Small workshops, school labs and test benches with a collaborative robot want to pick up cartons, panels and trays without building their own tooling. They need a ready-made compressed-air vacuum gripper with two suction cups, ordered from a catalogue, bolted to the wrist and plugged in. Users set it up with ordinary hand tools. Their air is often dirty, so they must be able to clean the gripper themselves. It works beside people.

The cups must adjust to boxes of different length. The gripper must grip, release and report a held part. If 24 V or air fails, a smooth airtight part must stay held.

The maker is a small automation-parts shop that mills and turns. It can pay for at most six small moulds, and two people assemble at a bench.

| Need | Target or limit |
|---|---|
| Yearly volume | 1,000 |
| Smooth airtight part, at rest | 25.4 kg |
| Same part, robot moving | 12.7 kg |
| Cardboard | 3.2 kg |
| Cup spacing, centre to centre | at least 130 to 180 mm |
| Uneven surfaces | 8 mm of give per cup |
| Wrist | ISO 9409-1-50-4-M6, with 6 mm pin and 31.5 mm recess |
| Air supply | G1/8 female port, 3 to 7 bar |
| Air use | at most 110 l/min at 4 bar |
| Electric supply | wrist's 8-pole M8 socket, 24 V DC, two outputs, one input |
| Own electric power | 1.8 W |
| Length × depth, without cable | at most 290 × 145 mm |
| Wrist face to cup lips | at most 100 mm |
| Mass | at most 1.1 kg |
| Noise at 1 m | at most 75 dB(A) |
| Surroundings | indoors, 0 to 50 °C, IP40 |
| Cost to make | at most €400 |

## Design

**1. What the cups must hold**

At rest, 25.4 kg is 250 N, or 125 N per cup. In motion, 12.7 kg weighs 125 N, so the same suction leaves a factor of about two.

Cardboard leaks. Holding 3.2 kg with a factor of two takes 63 N, which over two 70 mm sealing circles (7,700 mm²) is about 80 mbar. The vacuum source must therefore go deep on sealed parts and move much air at a shallow vacuum.

**2. Make the vacuum at the wrist**

An ejector on the robot's base would lighten the wrist. But 1.5 m of 5 mm bore hose adds 29 cm³ to empty at every pick, and the user has to route it. I put the ejector and the main valves into one 25 mm high module, with pilots, sensor and board in a housing behind it. An 18 mm flange plate above the module takes air and signals; a 6 mm slotted plate below carries the cups.

The four M6 wrist bolts and the pin pass through all three plates, a grip of 49 mm. At 9.5 N m each bolt clamps with about 8 kN (9.5 / (0.2 × 0.006)). A moulded nylon module would creep under that and need an expensive cored mould, so the plates are aluminium 6061-T6.

**3. Lay the ejector across the module**

Cartridge, cap, exhaust space and felt take 58.5 mm. Front to back, only 44.7 mm is free between the valve bores and the wrist pin's hole. Across the module there is 75 mm. The 13 mm bore lies 4 mm behind the wrist axis and exhausts through a 4 mm felt block in the side.

**4. Two stages from one jet**

The air limit sets the jet. A 1.4 mm throat at 4 bar passes 0.0404 × 501,000 Pa × 1.54 × 10⁻⁶ m² / √293 = 1.8 g/s, about 91 l/min.

It blows into a 3.2 mm mixer of 5.2 times its area, sized for 850 mbar of vacuum. A single stage would stop there and be weak on cardboard. The second stage adds a 5.2 mm throat, 2.6 times the mixer's area. A silicone flap shuts its windows once the vacuum is deeper than that stage can draw.

Dirty air clogs nozzles. The cartridge therefore comes out with its M15 × 1 cap, which turns on a snap bead and has an 8 mm hexagon socket. Mesh screens stand in the air inlet and both vacuum ports.

**5. Valves within 1.8 W**

A direct solenoid would have to open a 3 mm hole against 7 bar, 4.9 N over 1.5 mm, which takes several watts. Two 0.5 W pilots instead steer 12 mm acetal pistons. Pilots take 1.0 W and the 5 V electronics 24 V × 30 mA = 0.72 W, which leaves 0.08 W for the IO-Link transceiver and the output driver.

- Lift at 3 bar: π/4 × (12² − 4.5²) × 0.3 = 29 N.
- Spring: 13 N shut, 20 N open.
- O-ring: about 14 N to break out after a long rest, an estimate.

That leaves 16 N for a 14 N break-out. A 10 mm piston would lift with 19 N and leave only 6 N.

Without current, the suction pilot vents and suction runs; the blow-off pilot keeps blow-off shut. A nitrile check flap traps the vacuum if air fails. A 1.2 mm throttle limits blow-off and protects the pressure sensor.

**6. Cups and their seats**

Beside people the load at rest needs a factor of two, or 250 N per cup. A 47 mm lip seals under load on about 45 mm and gives only 135 N at 850 mbar. The lip is therefore 72 mm and seals on about 70 mm, giving 327 N, and still 250 N at 650 mbar. The folds are as wide as the lip: at full give they close up on the disc's rim and steady it, where folds of 47 mm would leave the rim bare. The roof above them thickens toward the collar, to keep the vacuum from pulling it in. A pierced 66 mm PA6 disc holds the foot open; grooves in its underside lead the vacuum out to the lip when the disc rests on the part. The cup is TPE of 70 Shore A, so that its collar stays on the nipple's 18.5 mm bead.

**7. Spacing without loose parts**

Rows of holes would give steps and need the cups taken off. Two 16 mm slots let each cup slide from 55 to 105 mm from the axis, with the slot ends as stops. Turning the holder down on the nipple at 8 N m clamps with about 3 kN (8 / (0.2 × 0.01316)). A hardened washer with 60 teeth on each face bites into holder and plate.

With a cup at the outer stop, the slot's inner end sees 125 N × 50 mm = 6,250 N mm. Two 10 × 6 mm strips with rounded edges carry it at about 53 MPa; 6061-T6 yields at about 275.

An O-ring seals the nipple in the holder even when slackened. Soft 8 × 5 mm tubes on swivel elbows follow the slide.

**8. Processes for 1,000 a year and six moulds**

- Module, flange plate and control block: milled. Air ways are straight drillings, or open grooves closed by the next piece.
- Slotted plate: laser-cut, edges and small holes milled.
- Nozzles, cartridge body, cap, pistons, flap bush, holders and nipples: turned.
- Housing, cups, inserts, stage flap and seat washers: five moulds. The housing and cup insert have draft or a simple parting line; the cup needs two slides.
- Exhaust cover: printed in PA12 powder, which spares the sixth mould.
- Serrated washers: laser-cut, with milled teeth. A coining die doesn't pay at 2,000 a year.
- Felt and check flap: cut on steel-rule dies.
- Valve springs: coiled from stainless wire. Sensor seal: cut from rubber tube. Control board: four-layer FR4.

Bought: pilots, sensor, connectors, coiled cable, O-rings, screens, elbows, tubes, light pipes, channel plug, board spacers, dowels, screws and the flat 24 mm spanner.

**9. Assembly**

1. Set the channel plug and dowels in the module.
2. Press the cartridge together, screw it in, add felt and exhaust cover.
3. Fit pistons, springs, O-rings and control block.
4. Fit pilots, sensor seal and board; plug the pilots from above.
5. Clamp the check flap and lay in the top O-rings.
6. Draw the connector's wires through the flange plate on the bench, screw the plate down with the wires in their open trough, and plug them in.
7. Fit the housing, slotted plate, cups, elbows, tubes and cable. Test vacuum, leakage and signals.

For cleaning, the cup on the exhaust side is set to its outer stop, since further in its holder blocks the way. Two screws free the exhaust cover, the felt lifts off, then the cartridge screws out. The drive nozzle, mixer and body come out together and go back only one way.

**10. Check against the brief**

- 25.4 kg at rest: to be tested. Beside people the load needs a factor of two. At 850 mbar the cups give 2 × 3,848 mm² × 0.085 MPa = 654 N against 250 N, and still 500 N at 650 mbar; 47 mm lips would give 270 N, a margin of only 8%. With the cups 110 mm apart, the load's centre may lie 17 mm off the middle at 850 mbar before the nearer cup's factor falls below two. The cup's hold on its bead is to be tested too, at 327 N per cup.
- 12.7 kg moving: to be tested. With the lips facing down, friction of 0.5 and a factor of two, sideways acceleration must stay below (654 / 2 − 125) × 0.5 / 12.7 = 8 m/s². With the part turned upright, friction holds about 327 N, which at a factor of two leaves (327 / 2 − 125) / 12.7 = 3 m/s² for acceleration; 47 mm lips would hold 135 N against its 125 N and leave almost nothing. Until tests bear out the friction, the instructions allow only 4 m/s² sideways with the lips facing down, and only 6.3 kg for a part that is turned upright, which half that friction would hold: 654 × 0.25 / 2 = 82 N against 6.3 × (9.8 + 3) = 81 N. They have the user set the mass and these accelerations in the robot's program. If the friction proves lower, 12.7 kg upright is a miss and the lips need more grip.
- 3.2 kg of cardboard: to be tested.
- Spacing: met, 110 to 210 mm for the 130 to 180 asked. At the inner stops the tubes bend to about 16 mm radius, where 15 is allowed; if they kink there in a trial, they must be longer.
- 8 mm of give: 10 mm intended, to be tested, and with it whether the cup's broad roof stands up to 850 mbar and the closed folds keep the disc from sliding sideways.
- Wrist, air port and wrist socket: met, with a 50 mm bolt circle, a 31.48 mm boss, a G1/8 thread and an 8-pole M8 plug. Four M6 × 55 bolts, which reach 6 mm into the wrist beyond the grip of 49 mm, and the 6 mm pin come in the box.
- 3 to 7 bar: to be tested; at 3 bar the valves have 2 N to spare after a long rest, and blow-off only 1 N when it opens against 850 mbar of vacuum. Should the O-rings stick harder than estimated, the pistons must grow.
- Air use: met, about 91 l/min at 4 bar against 110.
- Power: not shown. The sum uses up the whole 1.8 W, and the transceiver and driver may draw more than their 0.08 W. The current must be measured and, if too high, the pilots' holding current cut. The part-present output can pass up to 100 mA more to its load.
- Length and depth: met, 282 × 128 mm over cups and elbows, within 290 × 145.
- Wrist face to lips: met, 86 mm of 100.
- Mass: open, an estimated 1.0 kg with the cable; the wrist bolts and pin add about 0.07 kg. That is too near 1.1 kg to call before weighing; any excess must be milled out of the flange plate.
- Noise: to be tested.
- 0 to 50 °C: to be tested.
- IP40: to be tested. A 1 mm wire could enter a vent groove 2 mm wide and deep, so the pilots' groove is only 0.8 mm deep, and 5 mm wide to keep the area of 4 mm².
- Holding through a failure: suction stays on without power; without air, holding time depends on leakage and is to be tested. A porous part will drop when air fails. The instructions therefore have the user guard the space under its path, so that nobody can get beneath it. Without power a leaky part also stays on, so the user must shut off the air to free it.
- Beside people: contact and pinching are still to be assessed on the robot. The slotted plate's lower edges are sharp in the model and must be rounded like the upper ones.
- Grip, release and report: the two valves, the sensor and the part-present output provide them; to be tested.
- Setting and cleaning with hand tools: met but for a mandrel, with spanners of 17 and 24 mm, hexagon keys of 2, 5 and 8 mm, and a screwdriver and mandrel for the screens. Between the plate and the cup's roof the 24 mm spanner has only 5 mm of room, too little for an ordinary one, so a flat one 4 mm thick comes in the box. The mandrel must be added to it.
- Moulds: met, five of six.
- Volume and bench assembly: the processes suit them; assembly time to be tested.
- €400: not costed. The printed cover and the milled washer teeth serve it; parts and bench hours must be priced before release.

Two thin places stay open: 0.85 mm of metal between the inlet screen's shoulder and the air drop, and the holder's narrow bearing on its washer, 0.5 mm at the flats. There 3 kN on 49 mm² gives about 60 MPa, and more at the teeth. If pressing in the screen or repeated clamping damages them, the drop must be narrower or the hexagon wider.

I won't release the gripper until the cups have passed their tests, since a part could otherwise fall on someone.

design.py (build123d, millimetres) builds the pieces and their assembly, and ends with product, the parts list, where each made piece names the folder of its shop programs. Part 1 of 2:

FILE: design.py
"""Two-cup compressed-air vacuum gripper for a cobot wrist. z is the wrist axis, the cup lips lie at z = 0, +x is the round nose."""
from math import cos, pi, radians, sin, sqrt, tan

from build123d import *


def polar(r, angle):
    return r * cos(radians(angle)), r * sin(radians(angle))


# ---- Stack, from the cups up
CUP_H, PLATE_T, MODULE_H, FLANGE_T, BOSS_H = 37, 6, 25, 18, 5  # cup, plate and flange heights
Z_MODULE = CUP_H + PLATE_T
Z_FLANGE = Z_MODULE + MODULE_H
MID = MODULE_H / 2
BODY_R, FLANGE_R, BODY_EDGE = 37.5, 37.75, 0.3
BACK = FLANGE_R  # wrist axis to the flat rear face

# ---- Threads: major diameter, pitch, tap drill. G1/8 and G1/4 are ISO 228 pipe threads
THREAD = {"M1.6": (1.6, 0.35, 1.25), "M2.5": (2.5, 0.45, 2.05), "M3": (3, 0.5, 2.5), "M4": (4, 0.7, 3.3), "M12x1": (12, 1, 11),
          "M15x1": (15, 1, 14), "G1/8": (9.73, 0.907, 8.8), "G1/4": (13.16, 1.337, 11.8)}
DRILL_POINT = 140
LEAD = 0.3  # lead-in at the mouths of holes
RING_RAMP = 30  # degrees to the axis, where an O-ring enters its bore
RING_GROOVE_W, FACE_SEAT = 2, 1.15  # for cords of 1.5; between two faces that are screwed metal on metal, they are squeezed 23%

# ---- Wrist face, ISO 9409-1-50-4-M6
WRIST_R, WRIST_HOLE, WRIST_PIN_HOLE, BOSS_D = 25, 6.4, 6, 31.48
WRIST_BOLTS = [polar(WRIST_R, 45 + 90 * k) for k in range(4)]
WRIST_PIN = (WRIST_R, 0)
FLANGE_EDGE, BOSS_EDGE, FLANGE_HOLE_EDGE = 1, 0.8, 1
FLANGE_SCREWS = [polar(32, a) for a in (70, -57.5)]
FLANGE_SCREW_HOLE, FLANGE_SINK_D, FLANGE_SINK, FLANGE_SCREW_TAP = 3.4, 6, 4, 7.5
STACK_SCREWS = [(9, 23), (9, -23), (-30, -7.5)]  # from below, through plate and module into the flange plate
STACK_HOLE, STACK_SINK_D, STACK_TAP = 4.5, 9.2, 11
DOWELS = [(-21, 26), (0, -32)]  # clock the flange plate on the module
PLATE_DOWELS = [(-14, 24), (-6, -30)]  # and the slotted plate under it
DOWEL_D, DOWEL_L, DOWEL_SEAT, DOWEL_SLIP, DOWEL_DEPTH = 3, 8, 2.97, 3.05, 5

# ---- Electric inlet: M12 x 1 A-coded panel plug (IEC 61076-2-101) and the way of its wires
PLUG_Y, PLUG_TAP, PLUG_BORE = 17.5, 8, 14
WIRE_X, WIRE_SLOT, WIRE_SLOT_DEPTH = -25.5, (14, 6), 11
TROUGH_Y, TROUGH_W, TROUGH_DEPTH, TROUGH_END, TROUGH_R = 15, 7, 7.5, -22.5, 2.6  # open to the module's top and rear: the wires are laid in
VENT_X, VENT_END, VENT_W, VENT_D, VENT_V = -32.8, 20.5, 2, 1.5, 6  # bores that let the pilots' exhaust out of the housing
VENT_GROOVE_W, VENT_GROOVE_DEPTH, VENT_GROOVE_END = 5, 0.8, 22  # and the groove they lead to, too shallow for a 1 mm wire

# ---- Air ports, G1/8 with 7.4 of full thread (ISO 16030). The screen stands on a shoulder beyond it, with a room behind its mesh
PORT_TAP, PORT_DEPTH, PORT_ROOM_D, PORT_ROOM_DEPTH = 9.7, 11.2, 7.5, 14.5
SCREEN_T, SCREEN_TIGHT, SCREEN_RIM = 0.3, 0.3, 2  # its sprung rim; it is pressed in with a mandrel and levered out with a screwdriver

# ---- Air inlet, the drop into the module, and the cross hole to the blow-off valve
INLET_Y, DROP_X, DROP_D = -18, -25, 3
INLET_TAP, INLET_DEPTH = 9, 10.4  # cut with a bottoming tap: the screen's shoulder stays clear of the drop
SUPPLY_X, SUPPLY_D, SUPPLY_DEPTH, SUPPLY_SEAT_D = -27, 7, 16, 10.2
CROSS_X, CROSS_D, CROSS_PLUG_D, CROSS_PLUG_L, CROSS_SEAT = -24.6, 3.3, 4, 4, 4.2

# ---- Valves: two pilot-operated pistons behind the rear face
# At 3 bar the supply lifts a vented piston with 29 N against the spring's 13; with pilot air back, the spring starts it home with 20 N.
# Its greased O-ring runs at 5 N and breaks out at 14 after a long rest.
VALVES_Y, VALVE_PITCH, VALVE_D, VALVE_DEPTH, VALVE_STROKE = -12, 28, 12, 15, 1.5
SUCTION_Y, BLOW_Y = VALVES_Y - VALVE_PITCH / 2, VALVES_Y + VALVE_PITCH / 2
VALVE_SEAT_D, VALVE_RAMP = 16, 0.3  # seat of the O-ring under the control block; lead-in for the piston's
OUTLET_D, PILOT_AIR_D = 3, 2
THROTTLE_D = 1.2  # blow-off, 100 l/min at 7 bar: keeps the sensor's duct under 300 kPa, where the sensor bears 400
SEAT_D, SEAT_PROUD, SEAT_SQUEEZE, SEAT_NECK, SEAT_HEAD = 4.5, 0.7, 0.4, 1.2, (5.5, 2)  # its head is buttoned into an undercut
PISTON_NOSE = SEAT_PROUD - SEAT_SQUEEZE  # from the bore's floor
PISTON_L = VALVE_DEPTH - VALVE_STROKE - PISTON_NOSE
PISTON_D, PISTON_STEM_D, PISTON_LAND, PISTON_GROOVE, PISTON_ROOT, PISTON_STOP_D = 11.92, 8.6, (3.6, 11.9), 8.7, 9.32, 7.3  # O-ring squeezed 11% to slide
SPRING_D, SPRING_WIRE, SPRING_FREE, SPRING_COILS, SPRING_POCKET_D, SPRING_POCKET = 6.2, 0.8, 11.8, 5, 6.5, 7.5
SPRING_L = SPRING_POCKET + VALVE_STROKE

# ---- Control block, pilots and board, in (y, height above the module's middle)
BLOCK_W, BLOCK_H, BLOCK_T = 70.2, 19.6, 8
CORNER_NOTCH, NOTCH_R = (31, 6), 2.6  # clears the housing screws
BLOCK_SCREWS = [(y, v) for y in (VALVES_Y, 26) for v in (-7.6, 7.6)]
BLOCK_SCREW_HOLE, BLOCK_SCREW_TAP = 2.7, 4.8
WIRE_NOTCH_Y, WIRE_NOTCH_W, WIRE_NOTCH_V = 16.5, 11, 3.5
PILOT_L, PILOT_W, PILOT_H, PILOT_HEAD_L, PILOT_HEAD_H, PILOT_GAP = 19, 8, 10, 10, 7, 0.5
PILOT_P, PILOT_A, PILOT_PORT_D, PILOT_LEAD = 2.5, 8, 1.2, 14.5
PILOT_EARS, PILOT_TAP = [((PILOT_P + PILOT_A) / 2, v) for v in (-2.5, 2.5)], 3.7
PILOTS = [(VALVES_Y + way * PILOT_GAP / 2, way) for way in (-1, 1)]  # head to head: both P ports lie in one O-ring, each A port over its bore
PILOT_SCREWS = [(y + way * along, v) for y, way in PILOTS for along, v in PILOT_EARS]
PILOT_PORTS = [(y + way * along, 0) for y, way in PILOTS for along in (PILOT_A, PILOT_P)]
DUCT_W, DUCT_DEPTH = 1.5, 1
BLOCK_DUCTS = [[(y + way * PILOT_A, 0), (valve, 0)] for (y, way), valve in zip(PILOTS, (SUCTION_Y, BLOW_Y))]  # under the piston's stop into its spring pocket
SENSOR_AT, SENSE_D, SENSE_SEAT = (12, -5.4), 2.5, (5, 0.75)
SLEEVE_D, SLEEVE_BORE, SLEEVE_L, SLEEVE_SEAT_D, SLEEVE_SEAT = 6, 3, 14, 5.6, 4
SPACERS, SPACER_L, SPACER_TAP = [(-26, -6.7), (29.5, 0)], 15, 4.8
BOARD_W, BOARD_H, BOARD_T, BOARD_HOLE = 67, 18.5, 1.6, 2.7
X_BLOCK = -BACK - BLOCK_T
X_BOARD = X_BLOCK - SPACER_L
SOCKET_V, SOCKET_L, SOCKET_H, CRIMP_PLUG_L = 0.9, 4.25, 2.9, 2  # their mouths face up, to be plugged when the board is screwed on
PILOT_SOCKETS = [y + way * PILOT_LEAD for y, way in PILOTS]

# ---- Electronics housing
HOUSING_END, HOUSING_BOW, HOUSING_H, HOUSING_WALL = 70, 360, 24.6, 2
HOUSING_DRAFT, HOUSING_CORNER, HOUSING_EDGE, HOUSING_FILLET = (0.7, 1.5), 1.8, 1.5, 0.5
HOUSING_SCREWS = [(y, v) for y in (-33, 33) for v in (-8, 8)]
HOUSING_SINK_D, HOUSING_SCREW_HOLE, HOUSING_SEAT, HOUSING_BOSS, HOUSING_BOSS_R, HOUSING_TAP = 5, 2.8, 65.3, 63.7, 3.4, 8.4
LIGHTS = [(y, 6.5) for y in (-7.5, 0, 7.5)]
LIGHT_D, LIGHT_HEAD_D, LIGHT_SEAT, LIGHT_L = 3, 3.7, 69.3, 5.5

# ---- Ejector cartridge, along y; its own z runs from the shoulder of the bore
# Drive nozzle, mixing nozzle and body are pressed together in a row, shoulder on shoulder; the cap is snapped on and turns on the body's end.
# The 1.4 throat takes 90 l/min at 4 bar. The mixer has 5.2 x its area, room for the jet at 850 mbar of vacuum up to 7 bar of supply.
EJECTOR_X, EJECTOR_Y, EJECTOR_BORE, EJECTOR_L = -4, -17, 13, 38
JET_BORE, JET_END, JET_RAMP = 9, -28.5, 0.5
CARTRIDGE_D, CARTRIDGE_WAIST_D, CARTRIDGE_PRESS = 12.8, 11.5, 0.08
NOZZLE_TAIL_D, NOZZLE_TAIL, NOZZLE_FLANGE, NOZZLE_SPIGOT, NOZZLE_TIP, NOZZLE_GROOVE, NOZZLE_ROOT = 8.92, -5.5, 1.5, 4.5, 8, -4, 6.6
NOZZLE_D, NOZZLE_BORE, NOZZLE_THROAT, NOZZLE_EXIT_D = 1.4, 4, (4.4, 5), 2.2  # a Laval nozzle: its flare opens by 7.6 degrees a side
MIXER_SEAT_D, MIXER_FROM, MIXER_MOUTH_D, MIXER_D, MIXER_PARALLEL, MIXER_EXIT_D, MIXER_TO = 8.5, 9, 5, 3.2, 23.5, 3.8, 28
MIXER_SHOULDER, MIXER_SPIGOT, MIXER_NECK_D, MIXER_WINDOWS = 13, 17, 5.2, (4, 6.8)  # windows: diameter, place
CARTRIDGE_SEAT_D, CARTRIDGE_WINDOWS, CARTRIDGE_WAIST_TO, CARTRIDGE_GROOVE, CARTRIDGE_ROOT = 8.7, (3.5, 23.3), 28, 30.5, 10.6
STAGE_SEAT = [(8.6, MIXER_SPIGOT), (7.6, 27)]  # diameter, place: a cone, which the flap meets only as it comes home
STAGE_WALL, STAGE_BEAD, STAGE_COLLAR = 0.5, (6, 1.5), (7.2, 0.8)  # the flap's bead and the mixer's collar before it: diameter, length
DIFFUSER = [(5.2, 30), (5.2, 34.5), (7.2, EJECTOR_L + 3.8)]  # diameter, place
SNAP_D, SNAP_BEAD_D, SNAP_AT, SNAP_PLAY = 10, 10.6, 1.8, 0.2
CAP_L, CAP_KEY, CAP_KEY_L, PLENUM = 7, 8, 3, 4  # the exhaust spreads in the plenum before it meets the felt
CAP_TAP = CAP_L + PLENUM + 1.5
SILENCER_Y = EJECTOR_Y + EJECTOR_L + CAP_L + PLENUM
SILENCER_ROOM, SILENCER_R, SILENCER_T = (15.6, 17), 3.2, 4

# ---- Exhaust cover, let into the +y side and round the nose
COVER_H, COVER_R, COVER_FROM, COVER_TO, COVER_PLAY = 20, 3.5, -18, 7.8, 0.25
COVER_FLOOR, FACET_ANGLE, FACET_FLOOR = 34, 54, 33.3  # two flat floors
COVER_SCREW_X, COVER_SINK_D, COVER_SINK, COVER_TAP = -14.3, 4.9, 2.5, (5.8, 5.1)
COVER_BOSS_WALL = 0.8  # round the counterbore beside the silencer; it presses the felt's edge aside
COVER_WINDOW, WINDOW_NICK = (12, 13.5), (3.5, 0.4)
FLUTES, FLUTE_W, FLUTE_H, FLUTE_DEPTH, FLUTE_RING = [74 - 5.6 * k for k in range(6)], 1.5, 16, 0.8, 9.4

# ---- Vacuum side: check flap, duct, and two ports in the nose
PORT_ANGLE, PORT_FACE, PORT_SPOT_D = 22.5, 36.5, 20
GALLERY_D, GALLERY_END = 5, 7
CHECK_AT, CHECK_D, CHECK_CLAMP, CHECK_TAP = (7, 0), 5.5, 8, 5
CHECK_ROOM_D, CHECK_DEPTH, FLAP_PLAY = 11, 4, 0.3  # the room's walls hold the flap's root to 3 degrees; it laps its seat up to 12
FLAP_W, FLAP_T, FLAP_ROOT, FLAP_LIFT = 9, 1, 4.5, 20
BUSH_D, BUSH_L, BUSH_RIM_D, BUSH_RIM_T, BUSH_BORE = 4, 0.8, 7, 0.5, 2.7  # the screw clamps it solid; its rim squeezes the flap
SUCTION_AT, SUCTION_D, SUCTION_WAY = (-2, 0), 6, 6.5
CHECK_RING_AT, CHECK_RING, DUCT_RING = (3, 3.5), 23, 38  # bores of the O-rings round the flap's room and round the duct
TOP_DUCT_R, TOP_DUCT_W, TOP_DUCT_DEPTH, TOP_DUCT_END = 16.8, 2.5, 2.8, -220  # an arc from the cups' gallery past the blow-off valve to the sensor
GALLERY_DROP, SENSE_DROP, SENSE_DROP_D = polar(TOP_DUCT_R, -PORT_ANGLE), polar(TOP_DUCT_R, TOP_DUCT_END), 2
THROTTLE_AT = (-sqrt(TOP_DUCT_R ** 2 - BLOW_Y ** 2), BLOW_Y)

# ---- Slotted plate and cup holders
SLIDE_IN, SLIDE_OUT, SLOT_W, ARM_W, ARM_BLEND, PLATE_EDGE = 55, 105, 16, 36, 50, 1
WASHER_D, WASHER_T, WASHER_TEETH, TOOTH_DEPTHS = 28, 2, 60, (0.3, 0.6)  # at bore and rim
HOLDER_AF, HOLDER_HEX, HOLDER_H, HOLDER_COLLAR_D, HOLDER_SLEEVE_D, HOLDER_SLEEVE = 17, 9, 13, 14.5, 15.5, 7  # heights
HOLDER_RELIEF_D, HOLDER_RELIEF, HOLDER_TAP = 13.4, (-0.6, 2), 5.5
HOLDER_BORE, HOLDER_RAMP = 10.5, 0.5  # the nipple's O-ring seals in this bore at any thickness of plate and washer, and with the holder slackened
NIPPLE_AF, NIPPLE_HEX, NIPPLE_STUD, NIPPLE_BORE, NIPPLE_RELIEF = 24, 4, PLATE_T + WASHER_T, 5, (11.2, 2)
NIPPLE_SPIGOT_D, NIPPLE_TIP, NIPPLE_GROOVE, NIPPLE_ROOT = 10.4, 14.5, 11.7, 8.1
NIPPLE_NECK, NIPPLE_BEAD = (14, 5), (18.5, 2.5)  # diameter, length
Z_HOLDER = Z_MODULE + WASHER_T
Z_COLLAR = CUP_H - NIPPLE_HEX

# Its TPE is 70 Shore A: the collar stays on the nipple's bead for as long as the lip holds
CUP_D, CUP_WAIST_D, CUP_WALL, CUP_BEND, CUP_COLLAR_D, CUP_STROKE = 72, 58, 1.5, 1.4, 24, 10  # the folds are as wide as the lip and close up on the insert's rim at full stroke
CUP_FOLDS, CUP_WAISTS = (24, 14), (19, 9.5)  # heights
LIP_LAND, FOOT_WALL, FOOT_BEAD = 0.6, 2, 0.8
INSERT_D, INSERT_T, INSERT_Z, INSERT_EDGE, INSERT_HOLES, INSERT_GROOVE = 66, 2, 4, 0.4, (6, 12, 5), (2, 0.5)  # holes: count, radius, diameter; grooves: width, depth

# ---- Elbows, tubes and cable
TUBE_D, TUBE_BORE = 8, 5
NOSE_CUBE, NOSE_AT, NOSE_REACH, NOSE_STOP, NOSE_RISE, NOSE_STUD = 15.6, 14.5, 26.8, 12, 40, 5.5
ELBOW_AT, ELBOW_REACH, ELBOW_STOP, ELBOW_TURN = 8, 20.3, 10, 35
CUP_SWING, NOSE_SWING = 80, 10  # with the cups at their inner stops: the tubes then bend to a radius of 16
Z_ELBOW = Z_HOLDER + HOLDER_H
Z_CABLE = Z_FLANGE + FLANGE_T / 2
CABLE_D, COIL_X, COIL_R, COIL_PITCH, COIL_TURNS, WRIST_PLUG_X = 5.6, -138, 30, 14.8, 2, -209
CABLE_PLUG_AT, CABLE_PLUG_L, WRIST_PLUG_L = 10, 42, 25
WIRE_D, WIRE_PITCH, PANEL_STUD = 0.7, 0.8, 6

MINI = (Align.CENTER, Align.CENTER, Align.MIN)
MAXI = (Align.CENTER, Align.CENTER, Align.MAX)


# ======== Features and outlines that several pieces share
def section(points):
    """A half section (radius, z), to be revolved about z."""
    with BuildSketch(Plane.XZ) as half:
        with BuildLine():
            Polyline(*points, close=True)
        make_face()
    return half.sketch


def point_of(d):
    return d / 2 / tan(radians(DRILL_POINT / 2))


def drilled(d, depth, flat=False, lead=0):
    """A hole from z = 0 down, with the drill's point unless flat."""
    mouth = [(0, 0), (d / 2 + lead, 0), (d / 2, -lead)] if lead else [(0, 0), (d / 2, 0)]
    with BuildPart() as tool:
        revolve(section([*mouth, (d / 2, -depth), (0, -depth - (0 if flat else point_of(d)))]), Axis.Z)
    return tool.part


def ramp_length(rise):
    return rise / tan(radians(RING_RAMP))


def ring_bore(d, depth, rise):
    """A flat-bottomed bore from z = 0 down, with a ramp for an O-ring."""
    with BuildPart() as tool:
        revolve(section([(0, 0), (d / 2 + rise, 0), (d / 2, -ramp_length(rise)), (d / 2, -depth), (0, -depth)]), Axis.Z)
    return tool.part


def core_depth(size, depth):
    return round(depth + 1.6 * THREAD[size][1], 1)


def tapped(size, depth, floor=None):
    """A blind thread from z = 0 down; with floor, its core hole ends flat there."""
    major, _, core = THREAD[size]
    end = floor or core_depth(size, depth)
    with BuildPart() as tool:
        revolve(section([(0, 0), (major / 2, 0), (major / 2, -depth), (core / 2, -depth), (core / 2, -end), (0, -end - (0 if floor else point_of(core)))]), Axis.Z)
    return tool.part


def up(points, z):
    return [Location((x, y, z)) for x, y in points]


def down(points, z):
    return [Location((x, y, z), (180, 0, 0)) for x, y in points]


def rear(points, z=MID, x=-BACK):
    """Places on a face that looks toward -x."""
    return [Plane((x, y, z + v), x_dir=(0, -1, 0), z_dir=(-1, 0, 0)).location for y, v in points]


def radial(angle, r, z=MID):
    """A plane that looks away from the wrist axis; its y is up."""
    return Plane((*polar(r, angle), z), x_dir=(*polar(1, angle + 90), 0), z_dir=(*polar(1, angle), 0))


def side(x, y, z=MID):
    """A plane that looks toward +y; its y is up."""
    return Plane((x, y, z), x_dir=(-1, 0, 0), z_dir=(0, 1, 0))


def dee(r):
    with BuildSketch() as outline:
        with BuildLine():
            Polyline((0, r), (-BACK, r), (-BACK, -r), (0, -r))
            ThreePointArc((0, -r), (r, 0), (0, r))
        make_face()
    return outline.sketch


def duct(points, width):
    with BuildSketch() as outline:
        for a, b in zip(points, points[1:]):
            SlotCenterPoint((Vector(a) + Vector(b)) / 2, b, width)
    return outline.sketch


def top_duct():
    with BuildSketch() as outline:
        with BuildLine(mode=Mode.PRIVATE) as middle:
            CenterArc((0, 0), TOP_DUCT_R, TOP_DUCT_END, -PORT_ANGLE - TOP_DUCT_END)
        SlotArc(middle.wire(), TOP_DUCT_W)
    return outline.sketch


def check_room():
    """A nest for the flap's root, room round its head, and the way to the ejector."""
    with BuildSketch() as outline:
        add(duct([CHECK_AT, (CHECK_AT[0], CHECK_CLAMP)], FLAP_W + FLAP_PLAY))
        add(duct([CHECK_AT, SUCTION_AT], SUCTION_WAY))
        with Locations(CHECK_AT):
            Circle(CHECK_ROOM_D / 2)
    return outline.sketch


def wire_trough():
    with BuildSketch() as outline:
        with Locations((TROUGH_END, TROUGH_Y)):
            RectangleRounded(BACK + TROUGH_END + TROUGH_W, TROUGH_W, TROUGH_R, align=(Align.MAX, Align.CENTER))
    return outline.sketch


def cover_seats(less=0):
    """The two floors of the exhaust cover's pocket, each with its outline; both run out into the air where they meet."""
    seats = []
    for plane, start, end in ((side(0, COVER_FLOOR), -24, -COVER_FROM), (radial(FACET_ANGLE, FACET_FLOOR), -COVER_TO, 24)):
        with BuildSketch(plane) as outline:
            with Locations(((start + end) / 2, 0)):
                RectangleRounded(end - start - 2 * less, COVER_H - 2 * less, COVER_R - less)
        seats.append(outline.sketch)
    return seats


def notched(width, height, wire_notch=False):
    """A plate that stands in the housing, clear of its four screws."""
    with BuildSketch() as outline:
        RectangleRounded(width, height, 1)
        with GridLocations(2 * CORNER_NOTCH[0] + 12, 2 * CORNER_NOTCH[1] + 12, 2, 2):
            RectangleRounded(12, 12, NOTCH_R, mode=Mode.SUBTRACT)
        if wire_notch:
            with Locations((WIRE_NOTCH_Y, WIRE_NOTCH_V + 6)):
                RectangleRounded(WIRE_NOTCH_W, 12, NOTCH_R, mode=Mode.SUBTRACT)
    return outline.sketch


# ======== The three aluminium plates
def make_flange_plate():
    with BuildPart() as plate:
        extrude(dee(FLANGE_R), FLANGE_T)
        chamfer(plate.edges().group_by(Axis.Z)[-1], FLANGE_EDGE)
        Cylinder(BOSS_D / 2, FLANGE_T + BOSS_H, align=MINI)
        chamfer(plate.edges().group_by(Axis.Z)[-1], BOSS_EDGE)
        for places, tool in (
                (up(WRIST_BOLTS, FLANGE_T), drilled(WRIST_HOLE, FLANGE_T, lead=FLANGE_HOLE_EDGE)),
                (up([WRIST_PIN], FLANGE_T), drilled(WRIST_PIN_HOLE, FLANGE_T, lead=FLANGE_HOLE_EDGE)),
                (up(FLANGE_SCREWS, FLANGE_T), drilled(FLANGE_SCREW_HOLE, FLANGE_T)),
                (up(FLANGE_SCREWS, FLANGE_T), drilled(FLANGE_SINK_D, FLANGE_SINK, flat=True, lead=FLANGE_HOLE_EDGE)),
                (down(STACK_SCREWS, 0), tapped("M4", STACK_TAP)),
                (down(DOWELS, 0), drilled(DOWEL_SLIP, DOWEL_DEPTH, lead=LEAD)),
                (rear([(PLUG_Y, 0)], FLANGE_T / 2), tapped("M12x1", PLUG_TAP, PLUG_BORE)),
                (rear([(INLET_Y, 0)], FLANGE_T / 2), tapped("G1/8", INLET_TAP, INLET_DEPTH)),
                (rear([(INLET_Y, 0)], FLANGE_T / 2), drilled(PORT_ROOM_D, PORT_ROOM_DEPTH, flat=True)),
                (down([(DROP_X, INLET_Y)], 0), drilled(DROP_D, FLANGE_T / 2))):
            with Locations(*places):
                add(tool, mode=Mode.SUBTRACT)
        with BuildSketch():
            with Locations((WIRE_X, PLUG_Y)):
                SlotOverall(*WIRE_SLOT, rotation=90)
        extrude(amount=WIRE_SLOT_DEPTH, mode=Mode.SUBTRACT)
    return plate.part


def make_module_body():
    floor = MODULE_H - CHECK_DEPTH
    ports = [radial(a, PORT_FACE).location for a in (PORT_ANGLE, -PORT_ANGLE)]
    with BuildPart() as body:
        extrude(dee(BODY_R), MODULE_H)
        chamfer(body.edges().group_by(Axis.Z)[0] + body.edges().group_by(Axis.Z)[-1], BODY_EDGE)
        # top face: O-ring grooves, flap room, duct, wire trough and vent groove
        top = Plane.XY.offset(MODULE_H)
        for centre, ring in ((CHECK_RING_AT, CHECK_RING), ((0, 0), DUCT_RING)):
            with BuildSketch(top):
                with Locations(centre):
                    Circle(ring / 2 + RING_GROOVE_W)
                    Circle(ring / 2, mode=Mode.SUBTRACT)
            extrude(amount=-FACE_SEAT, mode=Mode.SUBTRACT)
        for outline, depth in ((check_room(), CHECK_DEPTH), (top_duct(), TOP_DUCT_DEPTH), (wire_trough(), TROUGH_DEPTH),
                               (duct([(VENT_X, VENT_GROOVE_END), (VENT_X, BODY_R + VENT_GROOVE_W)], VENT_GROOVE_W), VENT_GROOVE_DEPTH)):
            extrude(top * outline, depth, dir=(0, 0, -1), mode=Mode.SUBTRACT)
        # exhaust side
        for seat in cover_seats():
            extrude(seat, 10, mode=Mode.SUBTRACT)
        with BuildSketch(side(EJECTOR_X, SILENCER_Y)):
            RectangleRounded(*SILENCER_ROOM, SILENCER_R)
        extrude(amount=10, mode=Mode.SUBTRACT)
        bore = [side(EJECTOR_X, SILENCER_Y).location]
        valves = rear([(SUCTION_Y, 0), (BLOW_Y, 0)])
        cross = [radial(-90, BODY_R).location * Pos(CROSS_X, 0)]
        cap_core = core_depth("M15x1", CAP_TAP)
        for places, tool in (
                # through the stack
                (up(WRIST_BOLTS, MODULE_H), drilled(WRIST_HOLE, MODULE_H)),
                (up([WRIST_PIN], MODULE_H), drilled(WRIST_PIN_HOLE, MODULE_H)),
                (up(STACK_SCREWS, MODULE_H), drilled(STACK_HOLE, MODULE_H)),
                (up(FLANGE_SCREWS, MODULE_H), tapped("M3", FLANGE_SCREW_TAP)),
                (up(DOWELS, MODULE_H) + down(PLATE_DOWELS, 0), drilled(DOWEL_SEAT, DOWEL_DEPTH, lead=LEAD)),
                # supply and valves
                (up([(SUPPLY_X, INLET_Y)], MODULE_H), drilled(SUPPLY_D, SUPPLY_DEPTH)),
                (up([(SUPPLY_X, INLET_Y)], MODULE_H) + rear([(VALVES_Y, 0)]), drilled(SUPPLY_SEAT_D, FACE_SEAT, flat=True)),
                (cross, drilled(CROSS_D, BODY_R + BLOW_Y)),
                (cross, drilled(CROSS_PLUG_D, CROSS_SEAT, flat=True, lead=LEAD)),
                (valves, drilled(VALVE_SEAT_D, FACE_SEAT, flat=True)),
                ([p * Pos(0, 0, -FACE_SEAT) for p in valves], ring_bore(VALVE_D, VALVE_DEPTH - FACE_SEAT, VALVE_RAMP)),
                (valves[:1], drilled(OUTLET_D, BACK + EJECTOR_X - 3)),
                (valves[1:], drilled(OUTLET_D, BACK + THROTTLE_AT[0] + 1)),
                (rear([(VALVES_Y, 0)]), drilled(PILOT_AIR_D, BACK + CROSS_X)),
                (rear([SENSOR_AT]), drilled(SENSE_D, BACK + SENSE_DROP[0] + 1)),
                (rear([SENSOR_AT]), drilled(*SENSE_SEAT, flat=True)),
                (rear(BLOCK_SCREWS), tapped("M2.5", BLOCK_SCREW_TAP)),
                (rear(HOUSING_SCREWS), tapped("M2.5", HOUSING_TAP)),
                (up([(VENT_X, VENT_END)], MODULE_H), drilled(VENT_D, MID - VENT_V)),
                (rear([(VENT_END, VENT_V)]), drilled(VENT_W, BACK + VENT_X + 1)),
                # ejector bore and cover screws
                (bore, tapped("M15x1", CAP_TAP)),
                ([side(EJECTOR_X, SILENCER_Y - cap_core).location], ring_bore(EJECTOR_BORE, SILENCER_Y - cap_core - EJECTOR_Y, (THREAD["M15x1"][2] - EJECTOR_BORE) / 2)),
                ([side(EJECTOR_X, EJECTOR_Y).location], ring_bore(JET_BORE, EJECTOR_Y - JET_END, JET_RAMP)),
                ([side(COVER_SCREW_X, COVER_FLOOR).location], tapped("M2.5", COVER_TAP[0])),
                ([radial(FACET_ANGLE, FACET_FLOOR).location], tapped("M2.5", COVER_TAP[1])),
                # vacuum side
                (up([SUCTION_AT], floor), drilled(SUCTION_D, floor - MID - 3)),
                (up([CHECK_AT], floor), drilled(CHECK_D, floor - MID + 3)),
                (up([(CHECK_AT[0], CHECK_CLAMP)], floor), tapped("M2.5", CHECK_TAP)),
                (up([GALLERY_DROP], MODULE_H), drilled(DROP_D, MID - 1)),
                (up([THROTTLE_AT], MODULE_H), drilled(THROTTLE_D, MID)),
                (up([SENSE_DROP], MODULE_H), drilled(SENSE_DROP_D, MID - SENSOR_AT[1] + 1)),
                ([p * Pos(0, 0, 3) for p in ports], drilled(PORT_SPOT_D, 3, flat=True)),
                (ports, tapped("G1/8", PORT_TAP, PORT_DEPTH)),
                (ports, drilled(PORT_ROOM_D, PORT_ROOM_DEPTH)),
                (ports, drilled(GALLERY_D, PORT_FACE - GALLERY_END))):
            with Locations(*places):
                add(tool, mode=Mode.SUBTRACT)
    return body.part


def plate_outline():
    with BuildSketch() as outline:
        SlotCenterToCenter(2 * SLIDE_OUT, ARM_W, rotation=90)
        Circle(BODY_R)
        fillet([v for v in outline.vertices() if abs(abs(v.X) - ARM_W / 2) < 0.01 and abs(v.Y) < BODY_R], ARM_BLEND)
        with GridLocations(0, SLIDE_IN + SLIDE_OUT, 1, 2):
            SlotCenterToCenter(SLIDE_OUT - SLIDE_IN, SLOT_W, rotation=90, mode=Mode.SUBTRACT)
    return outline.sketch


def make_slotted_plate():
    with BuildPart() as plate:
        extrude(plate_outline(), PLATE_T)
        fillet(plate.edges().group_by(Axis.Z)[-1], PLATE_EDGE)
        with Locations(*WRIST_BOLTS):
            Hole(WRIST_HOLE / 2)
        with Locations(WRIST_PIN):
            Hole(WRIST_PIN_HOLE / 2)
        with Locations(*up(PLATE_DOWELS, PLATE_T)):
            CounterSinkHole(DOWEL_SLIP / 2, DOWEL_SLIP / 2 + LEAD, counter_sink_angle=90)
        with Locations(*down(STACK_SCREWS, 0)):
            CounterSinkHole(STACK_HOLE / 2, STACK_SINK_D / 2, counter_sink_angle=90)
    return plate.part


# ======== Covers
def housing_form(wall=0):
    """The housing's outside, or with wall the room in it. Its z runs from the rim to the bowed end; x is across, y up."""
    depth = HOUSING_END - BACK
    with BuildPart() as form:
        for z in (0, depth + 1):
            with BuildSketch(Plane.XY.offset(z)):
                RectangleRounded(2 * (BODY_R - wall - z * tan(radians(HOUSING_DRAFT[0]))), HOUSING_H - 2 * (wall + z * tan(radians(HOUSING_DRAFT[1]))),
                                 HOUSING_CORNER - wall / 3)
        loft(ruled=True)
        with Locations((0, 0, depth - HOUSING_BOW)):
            Cylinder(HOUSING_BOW - wall, 2 * HOUSING_H, rotation=(90, 0, 0), mode=Mode.INTERSECT)
        if not wall:
            fillet(form.faces().sort_by(Axis.Z)[-1].edges(), HOUSING_EDGE)
    return form.part


def is_sharp(solid, edge):
    a, b = [face.normal_at(edge @ 0.5) for face in solid.faces() if edge in face.edges()]
    return a.get_angle(b) > 20


def housing_room():
    """What the mould's core fills: the room, less the four screw bosses."""
    with BuildPart() as room:
        add(housing_form(HOUSING_WALL))
        with BuildSketch(Plane.XY.offset(HOUSING_BOSS - BACK)):
            with Locations(*[(y + y / abs(y) * 2, v + v / abs(v) * 2) for y, v in HOUSING_SCREWS]):
                RectangleRounded(2 * HOUSING_BOSS_R + 4, 2 * HOUSING_BOSS_R + 4, HOUSING_BOSS_R)
        extrude(amount=6, taper=-1, mode=Mode.SUBTRACT)
        fillet([e for e in room.edges() if e.bounding_box().min.Z > HOUSING_BOSS - BACK - 0.01 and is_sharp(room.part, e)], HOUSING_FILLET)
    return room.part


def make_housing():
    with BuildPart() as housing:
        add(housing_form())
        add(housing_room(), mode=Mode.SUBTRACT)
        with Locations(*up(HOUSING_SCREWS, HOUSING_SEAT - BACK)):
            Cone(HOUSING_SINK_D / 2, HOUSING_SINK_D / 2 + 0.1, 5, align=MINI, mode=Mode.SUBTRACT)
            Cylinder(HOUSING_SCREW_HOLE / 2, HOUSING_SEAT - HOUSING_BOSS + HOUSING_FILLET, align=MAXI, mode=Mode.SUBTRACT)
        with Locations(*up(LIGHTS, LIGHT_SEAT - BACK)):
            Cylinder(LIGHT_HEAD_D / 2 + 0.05, 2, align=MINI, mode=Mode.SUBTRACT)
            Cylinder(LIGHT_D / 2 - 0.04, 3, align=MAXI, mode=Mode.SUBTRACT)
    return housing.part


def make_exhaust_cover():
    with BuildPart() as cover:
        for seat in cover_seats(COVER_PLAY):
            extrude(seat, 10)
        extrude(dee(BODY_R), MODULE_H, mode=Mode.INTERSECT)
        # flutes, which leave a plain ring round the front screw
        with BuildPart(mode=Mode.SUBTRACT):
            for angle in FLUTES:
                with BuildSketch(radial(angle, BODY_R - FLUTE_DEPTH)):
                    SlotOverall(FLUTE_H, FLUTE_W, rotation=90)
                extrude(amount=2)
            with Locations(radial(FACET_ANGLE, FACET_FLOOR)):
                Cylinder(FLUTE_RING / 2, 8, align=MINI, mode=Mode.SUBTRACT)
        with BuildSketch(side(EJECTOR_X, COVER_FLOOR)):
            RectangleRounded(*SILENCER_ROOM, SILENCER_R)
            with Locations((EJECTOR_X - COVER_SCREW_X, 0)):
                Circle(COVER_SINK_D / 2 + COVER_BOSS_WALL, mode=Mode.SUBTRACT)
        extrude(amount=SILENCER_Y + SILENCER_T - COVER_FLOOR, mode=Mode.SUBTRACT)
        with BuildSketch(side(EJECTOR_X, COVER_FLOOR)):
            RectangleRounded(*COVER_WINDOW, 0.5)
            Rectangle(COVER_WINDOW[0] + 2 * WINDOW_NICK[1], WINDOW_NICK[0])
            Rectangle(WINDOW_NICK[0], COVER_WINDOW[1] + 2 * WINDOW_NICK[1])
        extrude(amount=5, mode=Mode.SUBTRACT)
        with Locations(side(COVER_SCREW_X, BODY_R), radial(FACET_ANGLE, BODY_R)):
            CounterBoreHole(1.45, COVER_SINK_D / 2, COVER_SINK, 6)
    return cover.part


def silencer_outline():
    with BuildSketch() as outline:
        RectangleRounded(SILENCER_ROOM[0] - 0.1, SILENCER_ROOM[1] - 0.1, SILENCER_R)
    return outline.sketch


def make_silencer():
    with BuildPart() as block:  # open white felt
        extrude(silencer_outline(), SILENCER_T)
    return block.part


# ======== Ejector cartridge
def ring_groove(root, z):
    return section([(root / 2, z), (root, z), (root, z + RING_GROOVE_W), (root / 2, z + RING_GROOVE_W)])


def cross_windows(d, z):
    with BuildPart() as tool:
        with PolarLocations(2, 4):
            with Locations((0, 0, z)):
                Cylinder(d / 2, CARTRIDGE_D, rotation=(0, 90, 0), align=MINI)
    return tool.part


NOZZLE_OUTSIDE = [(NOZZLE_TAIL_D / 2 - 0.5, NOZZLE_TAIL), (NOZZLE_TAIL_D / 2, NOZZLE_TAIL + 0.5), (NOZZLE_TAIL_D / 2, 0), (CARTRIDGE_D / 2 - LEAD, 0), (CARTRIDGE_D / 2, LEAD),
                  (CARTRIDGE_D / 2, NOZZLE_FLANGE), ((MIXER_SEAT_D + CARTRIDGE_PRESS) / 2, NOZZLE_FLANGE), ((MIXER_SEAT_D + CARTRIDGE_PRESS) / 2, NOZZLE_SPIGOT - 0.5),
                  (MIXER_SEAT_D / 2 - LEAD, NOZZLE_SPIGOT), (2.6, NOZZLE_SPIGOT), (NOZZLE_EXIT_D / 2 + 0.4, NOZZLE_TIP)]
NOZZLE_INSIDE = [(NOZZLE_BORE / 2, NOZZLE_TAIL), (NOZZLE_BORE / 2, NOZZLE_THROAT[0] - ramp_length((NOZZLE_BORE - NOZZLE_D) / 2)),
                 *[(NOZZLE_D / 2, z) for z in NOZZLE_THROAT], (NOZZLE_EXIT_D / 2, NOZZLE_TIP)]


def make_drive_nozzle():
    with BuildPart() as nozzle:
        revolve(section(NOZZLE_OUTSIDE + NOZZLE_INSIDE[::-1]), Axis.Z)
        revolve(ring_groove(NOZZLE_ROOT, NOZZLE_GROOVE), Axis.Z, mode=Mode.SUBTRACT)
    return nozzle.part


STAGE_BEAD_TO = MIXER_SPIGOT + STAGE_BEAD[1]
MIXER_OUTSIDE = [(CARTRIDGE_WAIST_D / 2 - LEAD, NOZZLE_FLANGE), (CARTRIDGE_WAIST_D / 2, NOZZLE_FLANGE + LEAD), (CARTRIDGE_WAIST_D / 2, MIXER_SHOULDER),
                 ((CARTRIDGE_SEAT_D + CARTRIDGE_PRESS) / 2, MIXER_SHOULDER), ((CARTRIDGE_SEAT_D + CARTRIDGE_PRESS) / 2, MIXER_SPIGOT - 0.5), (CARTRIDGE_SEAT_D / 2 - LEAD, MIXER_SPIGOT),
                 (STAGE_BEAD[0] / 2, MIXER_SPIGOT), (STAGE_BEAD[0] / 2, STAGE_BEAD_TO), (STAGE_COLLAR[0] / 2, STAGE_BEAD_TO), (STAGE_COLLAR[0] / 2, STAGE_BEAD_TO + STAGE_COLLAR[1]),
                 (MIXER_NECK_D / 2, STAGE_BEAD_TO + STAGE_COLLAR[1] + 1.5), (MIXER_NECK_D / 2, MIXER_TO - 1), (MIXER_EXIT_D / 2 + 0.4, MIXER_TO)]
MIXER_INSIDE = [(MIXER_SEAT_D / 2 + LEAD, NOZZLE_FLANGE), (MIXER_SEAT_D / 2, NOZZLE_FLANGE + LEAD), (MIXER_SEAT_D / 2, MIXER_FROM), (MIXER_MOUTH_D / 2, MIXER_FROM),
                (MIXER_D / 2, MIXER_FROM + ramp_length((MIXER_MOUTH_D - MIXER_D) / 2)), (MIXER_D / 2, MIXER_PARALLEL), (MIXER_EXIT_D / 2, MIXER_TO)]


def make_mixing_nozzle():
    with BuildPart() as nozzle:
        revolve(section(MIXER_OUTSIDE + MIXER_INSIDE[::-1]), Axis.Z)
        add(cross_windows(*MIXER_WINDOWS), mode=Mode.SUBTRACT)
    return nozzle.part


def make_stage_flap():
    """A tapered rubber sleeve over the second stage's windows, buttoned behind the mixer's collar: it folds inward while that stage draws."""
    (wide, start), (narrow, end) = STAGE_SEAT
    at_bead = wide + (narrow - wide) * STAGE_BEAD[1] / (end - start)
    with BuildPart() as flap:
        revolve(section([(STAGE_BEAD[0] / 2 - 0.1, start), (wide / 2, start), (narrow / 2, end), (narrow / 2 - STAGE_WALL, end),
                         (at_bead / 2 - STAGE_WALL, STAGE_BEAD_TO), (STAGE_BEAD[0] / 2 - 0.1, STAGE_BEAD_TO)]), Axis.Z)
    return flap.part


CARTRIDGE_OUTSIDE = [(CARTRIDGE_WAIST_D / 2 - LEAD, MIXER_SHOULDER), (CARTRIDGE_WAIST_D / 2, MIXER_SHOULDER + LEAD), (CARTRIDGE_WAIST_D / 2, CARTRIDGE_WAIST_TO),
                     (CARTRIDGE_D / 2, CARTRIDGE_WAIST_TO + 1), (CARTRIDGE_D / 2, EJECTOR_L), ((SNAP_D - SNAP_PLAY / 2) / 2, EJECTOR_L), ((SNAP_D - SNAP_PLAY / 2) / 2, EJECTOR_L + SNAP_AT),
                     (SNAP_BEAD_D / 2, EJECTOR_L + SNAP_AT), (SNAP_BEAD_D / 2, EJECTOR_L + SNAP_AT + 0.6), (SNAP_D / 2 - LEAD, DIFFUSER[-1][1])]
CARTRIDGE_INSIDE = [(CARTRIDGE_SEAT_D / 2 + LEAD, MIXER_SHOULDER), (CARTRIDGE_SEAT_D / 2, MIXER_SHOULDER + LEAD), (CARTRIDGE_SEAT_D / 2, MIXER_SPIGOT - LEAD),
                    *[(d / 2, z) for d, z in STAGE_SEAT], (STAGE_SEAT[1][0] / 2, STAGE_SEAT[1][1] + LEAD), *[(d / 2, z) for d, z in DIFFUSER]]


def make_cartridge_body():
    with BuildPart() as body:
        revolve(section(CARTRIDGE_OUTSIDE + CARTRIDGE_INSIDE[::-1]), Axis.Z)
        revolve(ring_groove(CARTRIDGE_ROOT, CARTRIDGE_GROOVE), Axis.Z, mode=Mode.SUBTRACT)
        add(cross_windows(*CARTRIDGE_WINDOWS), mode=Mode.SUBTRACT)
    return body.part


CAP_OUTSIDE = [(THREAD["M15x1"][0] / 2 - 0.7, 0), (THREAD["M15x1"][0] / 2, 0.7), (THREAD["M15x1"][0] / 2, CAP_L - 0.7), (THREAD["M15x1"][0] / 2 - 0.7, CAP_L)]
CAP_INSIDE = [(SNAP_D / 2 + LEAD, 0), (SNAP_D / 2, 2 * LEAD), (SNAP_D / 2, SNAP_AT - SNAP_PLAY), ((SNAP_BEAD_D + SNAP_PLAY) / 2, SNAP_AT - SNAP_PLAY), ((SNAP_BEAD_D + SNAP_PLAY) / 2, CAP_L - CAP_KEY_L)]


def make_retaining_cap():
    """It turns on the cartridge's bead and draws the cartridge out as it is unscrewed; so joined, the two go in one way only."""
    with BuildPart() as cap:
        revolve(section([*CAP_OUTSIDE, (0, CAP_L), (0, CAP_L - CAP_KEY_L), *CAP_INSIDE[::-1]]), Axis.Z)
        with BuildSketch():
            RegularPolygon(CAP_KEY / 2, 6, major_radius=False)
        extrude(amount=CAP_L, mode=Mode.SUBTRACT)
    return cap.part


# ======== Valves and control block
PISTON_OUTSIDE = [(PISTON_STEM_D / 2 - 0.2, 0), (PISTON_STEM_D / 2, 0.2), (PISTON_STEM_D / 2, PISTON_LAND[0]), (PISTON_D / 2 - LEAD, PISTON_LAND[0]), (PISTON_D / 2, PISTON_LAND[0] + LEAD),
                  (PISTON_D / 2, PISTON_LAND[1] - LEAD), (PISTON_D / 2 - LEAD, PISTON_LAND[1]), (PISTON_STOP_D / 2 + 1, PISTON_LAND[1]), (PISTON_STOP_D / 2, PISTON_L)]
SEAT_POCKET = [(SEAT_D / 2 - 0.05, 0), (SEAT_D / 2 - 0.05, SEAT_NECK), (SEAT_HEAD[0] / 2 + 0.05, SEAT_NECK), (SEAT_HEAD[0] / 2 + 0.05, SEAT_NECK + SEAT_HEAD[1])]


def make_valve_piston():
    """It stops on a narrow rim, which a duct of the control block crosses: pilot air reaches all of its back."""
    with BuildPart() as piston:
        revolve(section([*PISTON_OUTSIDE, (0, PISTON_L), (0, SEAT_POCKET[-1][1]), *SEAT_POCKET[::-1]]), Axis.Z)
        revolve(ring_groove(PISTON_ROOT, PISTON_GROOVE), Axis.Z, mode=Mode.SUBTRACT)
        with Locations((0, 0, PISTON_L)):
            Cylinder(SPRING_POCKET_D / 2, SPRING_POCKET, align=MAXI, mode=Mode.SUBTRACT)
    return piston.part


def make_seat_washer():
    """z = 0 lies in the piston's nose."""
    head, top = SEAT_HEAD[0] / 2, SEAT_NECK + SEAT_HEAD[1]
    with BuildPart() as washer:
        revolve(section([(0, -SEAT_PROUD), (SEAT_D / 2, -SEAT_PROUD), (SEAT_D / 2, SEAT_NECK), (head, SEAT_NECK), (head, top - 0.8), (head - 0.8, top), (0, top)]), Axis.Z)
    return washer.part


def make_valve_spring():
    with BuildPart() as spring:  # the coils are drawn as their envelope
        Cylinder(SPRING_D / 2, SPRING_L, align=MINI)
        Hole(SPRING_D / 2 - SPRING_WIRE)
    return spring.part


def make_control_block():
    """z = 0 is the face that bears on the module and its O-rings; the pilots sit underneath."""
    with BuildPart() as block:
        extrude(notched(BLOCK_W, BLOCK_H, wire_notch=True), -BLOCK_T)
        for points in BLOCK_DUCTS:
            extrude(duct(points, DUCT_W), DUCT_DEPTH, dir=(0, 0, -1), mode=Mode.SUBTRACT)
        for points, tool in ((BLOCK_SCREWS, drilled(BLOCK_SCREW_HOLE, BLOCK_T)),
                             ([*PILOT_PORTS, SENSOR_AT], drilled(PILOT_PORT_D, BLOCK_T)),
                             ([SENSOR_AT], drilled(SLEEVE_SEAT_D, SLEEVE_SEAT, flat=True, lead=LEAD)),
                             (PILOT_SCREWS, tapped("M1.6", PILOT_TAP)),
                             (SPACERS, tapped("M2.5", SPACER_TAP))):
            with Locations(*down(points, -BLOCK_T)):
                add(tool, mode=Mode.SUBTRACT)
    return block.part


def check_flap_outline():
    with BuildSketch() as outline:
        with Locations((0, CHECK_CLAMP / 2)):
            SlotCenterToCenter(CHECK_CLAMP, FLAP_W, rotation=90)
        with Locations((0, CHECK_CLAMP)):
            Circle(BUSH_D / 2 + 0.1, mode=Mode.SUBTRACT)
    return outline.sketch


def make_check_flap():
    with BuildPart() as flap:
        extrude(check_flap_outline(), FLAP_T)
    return flap.part


BUSH_OUTSIDE = [(BUSH_D / 2 - 0.1, 0), (BUSH_D / 2, 0.1), (BUSH_D / 2, BUSH_L), (BUSH_RIM_D / 2, BUSH_L), (BUSH_RIM_D / 2, BUSH_L + BUSH_RIM_T)]


def make_flap_bush():
    with BuildPart() as bush:
        revolve(section([(BUSH_BORE / 2, 0), *BUSH_OUTSIDE, (BUSH_BORE / 2, BUSH_L + BUSH_RIM_T)]), Axis.Z)
    return bush.part


def make_sensor_seal():
    with BuildPart() as sleeve:
        Cylinder(SLEEVE_D / 2, SLEEVE_L, align=MINI)
        Hole(SLEEVE_BORE / 2)
    return sleeve.part


def board_outline():
    return notched(BOARD_W, BOARD_H)


def make_board():
    with BuildPart() as board:
        extrude(board_outline(), BOARD_T)
        with Locations(*SPACERS):
            Hole(BOARD_HOLE / 2)
    return board.part


# ======== Cups and their clamps
def corner_of(af):
    return af / 2 / cos(radians(30))


def hex_ends(af, low, high):
    """A hexagon's turned outline between two heights, with 30 degree chamfers."""
    drop = (corner_of(af) + 0.2 - af / 2) * tan(radians(30))
    return [(af / 2, low), (corner_of(af) + 0.2, low + drop), (corner_of(af) + 0.2, high - drop), (af / 2, high)]

HOLDER_OUTSIDE = [(HOLDER_SLEEVE_D / 2 - LEAD, -HOLDER_SLEEVE), (HOLDER_SLEEVE_D / 2, LEAD - HOLDER_SLEEVE), (HOLDER_SLEEVE_D / 2, 0),
                  (corner_of(HOLDER_AF) - LEAD, 0), (corner_of(HOLDER_AF) + 0.2, LEAD), *hex_ends(HOLDER_AF, 0, HOLDER_HEX)[2:],
                  (HOLDER_COLLAR_D / 2, HOLDER_HEX), (HOLDER_COLLAR_D / 2, HOLDER_H - 0.5), (HOLDER_COLLAR_D / 2 - 0.5, HOLDER_H)]


HOLDER_SEAL = [(HOLDER_BORE / 2 + HOLDER_RAMP, HOLDER_RELIEF[1]), (HOLDER_BORE / 2, HOLDER_RELIEF[1] + ramp_length(HOLDER_RAMP)), (HOLDER_BORE / 2, HOLDER_H - HOLDER_TAP)]


def make_cup_holder():
    """z = 0 bears on the serrated washer. G1/4 below for the cup's nipple, then the bore for its O-ring, G1/8 above for the elbow."""
    big, small = THREAD["G1/4"][0], THREAD["G1/8"][0]
    inside = [(small / 2, HOLDER_H), (small / 2, HOLDER_H - HOLDER_TAP), *HOLDER_SEAL[::-1], (HOLDER_RELIEF_D / 2, HOLDER_RELIEF[1]),
              (HOLDER_RELIEF_D / 2, HOLDER_RELIEF[0]), (big / 2, HOLDER_RELIEF[0]), (big / 2, -HOLDER_SLEEVE)]
    with BuildPart() as holder:
        with BuildSketch():
            RegularPolygon(HOLDER_AF / 2, 6, major_radius=False)
        extrude(amount=HOLDER_H + 1, both=True)
        revolve(section(HOLDER_OUTSIDE + inside), Axis.Z, mode=Mode.INTERSECT)
    return holder.part


def tooth_depth(r):
    return TOOTH_DEPTHS[0] + (TOOTH_DEPTHS[1] - TOOTH_DEPTHS[0]) * (2 * r - SLOT_W) / (WASHER_D - SLOT_W)


TOOTH_RUN = (SLOT_W / 2 - 1, WASHER_D / 2 + 1)


def make_serrated_washer():
    """Hardened; its teeth run from bore to rim on both faces, and bite into the holder's hexagon and the plate."""
    with BuildPart() as washer:
        Cylinder(WASHER_D / 2, WASHER_T, align=MINI)
        Hole(SLOT_W / 2)
        with BuildPart(mode=Mode.PRIVATE) as groove:
            for r in TOOTH_RUN:
                with BuildSketch(Plane.YZ.offset(r)):
                    with Locations((0, WASHER_T - tooth_depth(r))):
                        Polygon((0, 0), (1, 1), (-1, 1), align=None)
            loft(ruled=True)
        for face, start in ((groove.part, 0), (mirror(groove.part, Plane.XY.offset(WASHER_T / 2), mode=Mode.PRIVATE), 180 / WASHER_TEETH)):
            with PolarLocations(0, WASHER_TEETH, start):
                add(face, mode=Mode.SUBTRACT)
    return washer.part


NIPPLE_END = -NIPPLE_HEX - NIPPLE_NECK[1] - NIPPLE_BEAD[1]
NIPPLE_OUTSIDE = [(NIPPLE_NECK[0] / 2 - 0.5, NIPPLE_END), (NIPPLE_BEAD[0] / 2, NIPPLE_END + 1.8), (NIPPLE_BEAD[0] / 2, NIPPLE_END + NIPPLE_BEAD[1]),
                  (NIPPLE_NECK[0] / 2, NIPPLE_END + NIPPLE_BEAD[1]), (NIPPLE_NECK[0] / 2, -NIPPLE_HEX), *hex_ends(NIPPLE_AF, -NIPPLE_HEX, 0),
                  (NIPPLE_RELIEF[0] / 2, 0), (NIPPLE_RELIEF[0] / 2, NIPPLE_RELIEF[1]), (THREAD["G1/4"][0] / 2, NIPPLE_RELIEF[1]),
                  (THREAD["G1/4"][0] / 2, NIPPLE_STUD - 0.8), (THREAD["G1/4"][0] / 2 - 0.8, NIPPLE_STUD),
                  (NIPPLE_SPIGOT_D / 2, NIPPLE_STUD), (NIPPLE_SPIGOT_D / 2, NIPPLE_TIP - LEAD), (NIPPLE_SPIGOT_D / 2 - LEAD, NIPPLE_TIP)]


def make_cup_nipple():
    """z = 0 bears on the underside of the slotted plate; G1/4 male, with a spigot for its O-ring."""
    with BuildPart() as nipple:
        with BuildSketch():
            RegularPolygon(NIPPLE_AF / 2, 6, major_radius=False)
        extrude(amount=NIPPLE_TIP + 1, both=True)
        revolve(section([(NIPPLE_BORE / 2, NIPPLE_END), *NIPPLE_OUTSIDE, (NIPPLE_BORE / 2, NIPPLE_TIP)]), Axis.Z, mode=Mode.INTERSECT)
        revolve(ring_groove(NIPPLE_ROOT, NIPPLE_GROOVE), Axis.Z, mode=Mode.SUBTRACT)
    return nipple.part


def make_bellows_cup():
    """Two folds, then a foot that the insert holds open, and a short tapered lip."""
    root, half = Z_COLLAR - NIPPLE_NECK[1], CUP_WALL / 2
    fold, waist = CUP_D / 2 + 0.8, CUP_WAIST_D / 2 - 0.9  # corners of the wall's middle line, before they are rounded
    rim, foot, low, high = INSERT_D / 2, INSERT_D / 2 + FOOT_WALL, INSERT_Z - INSERT_T / 2, INSERT_Z + INSERT_T / 2
    with BuildPart() as cup:
        with BuildSketch(Plane.XZ):
            with BuildLine():
                FilletPolyline((CUP_COLLAR_D / 2 - 1, root + half), (CUP_COLLAR_D / 2 + 1.5, root + half), (fold + 0.2, CUP_FOLDS[0]), (waist, CUP_WAISTS[0]), (fold, CUP_FOLDS[1]),
                               (waist, CUP_WAISTS[1]), (foot - 1.2, high + 1), radius=CUP_BEND)
                offset(amount=half)
            make_face()
            Polygon((NIPPLE_NECK[0] / 2 - 0.3, root), (CUP_COLLAR_D / 2, root), (CUP_COLLAR_D / 2, Z_COLLAR), (NIPPLE_NECK[0] / 2 - 0.3, Z_COLLAR), align=None)
            Polygon((CUP_COLLAR_D / 2 - 0.5, root + half), (waist, root - 1.6), (CUP_COLLAR_D / 2 - 0.5, Z_COLLAR - 1), align=None)  # stiffens the roof
            Polygon((CUP_D / 2 - LIP_LAND, 0), (CUP_D / 2, 0), (CUP_D / 2, LIP_LAND), (foot, low), (foot, high + 1.2), (rim - FOOT_BEAD, high + 2.6), (rim - FOOT_BEAD, high), (rim - 0.1, high),
                    (rim - 0.1, low), (rim - FOOT_BEAD, low), (rim - FOOT_BEAD, low - 0.5), align=None)
        revolve(axis=Axis.Z)
    return cup.part


def make_cup_insert():
    """A pierced disc snapped into the cup's foot: it keeps the lip from sliding inward, and film out of the bellows."""
    count, at, d = INSERT_HOLES
    with BuildPart() as insert:
        Cylinder(INSERT_D / 2, INSERT_T)
        chamfer(insert.edges().filter_by(GeomType.CIRCLE), INSERT_EDGE)
        Hole(d / 2)
        with PolarLocations(at, count):
            Hole(d / 2)
        # grooves underneath carry the vacuum out to the lip when the disc rests on the part
        with PolarLocations(INSERT_D / 4, count):
            with Locations((0, 0, -INSERT_T / 2)):
                Box(INSERT_D / 2 - 4, INSERT_GROOVE[0], 2 * INSERT_GROOVE[1], mode=Mode.SUBTRACT)
    return insert.part


# ======== Bought parts
def cap_screw(d, length, head, key):
    with BuildPart() as screw:
        revolve(section([(0, -length), (0.38 * d, -length), (d / 2, 0.12 * d - length), (d / 2, 0), (head / 2, 0), (head / 2, 0.9 * d), (0.45 * head, d), (0, d)]), Axis.Z)
        with BuildSketch(Plane.XY.offset(d)):
            RegularPolygon(key / 2, 6, major_radius=False)
        extrude(amount=-0.55 * d, mode=Mode.SUBTRACT)
    return screw.part


def make_flange_screw():
    return cap_screw(3, 20, 5.5, 2.5)


def make_housing_screw():
    return cap_screw(2.5, 35, 4.5, 2)


def make_block_screw():
    return cap_screw(2.5, 12, 4.5, 2)


def make_small_screw():
    return cap_screw(2.5, 6, 4.5, 2)


def make_flap_screw():
    return cap_screw(2.5, 5, 4.5, 2)


def make_pilot_screw():
    return cap_screw(1.6, 10, 3, 1.5)


def make_stack_screw():
    with BuildPart() as screw:
        revolve(section([(0, -40), (1.6, -40), (2, -39.6), (2, -2.48), (4.48, 0), (0, 0)]), Axis.Z)
        with BuildSketch():
            RegularPolygon(1.25, 6, major_radius=False)
        extrude(amount=-1.8, mode=Mode.SUBTRACT)
    return screw.part


def make_dowel():
    with BuildPart() as pin:
        Cylinder(DOWEL_D / 2, DOWEL_L, align=MINI)
        chamfer(pin.edges().filter_by(GeomType.CIRCLE), 0.3)
    return pin.part


def o_ring(bore, cord):
    with BuildPart() as ring:
        Torus((bore + cord) / 2, cord / 2)
    return ring.part


def make_piston_ring():
    return o_ring(9.2, 1.5)


def make_nozzle_ring():
    return o_ring(6.5, 1.5)


def make_cartridge_ring():
    return o_ring(10.5, 1.5)


def make_supply_ring():
    return o_ring(7, 1.5)


def make_nipple_ring():
    return o_ring(8, 1.5)


def make_bore_ring():
    return o_ring(13, 1.5)


def make_sensor_ring():
    return o_ring(3, 1)


def make_check_ring():
    return o_ring(CHECK_RING, 1.5)


def make_duct_ring():
    return o_ring(DUCT_RING, 1.5)
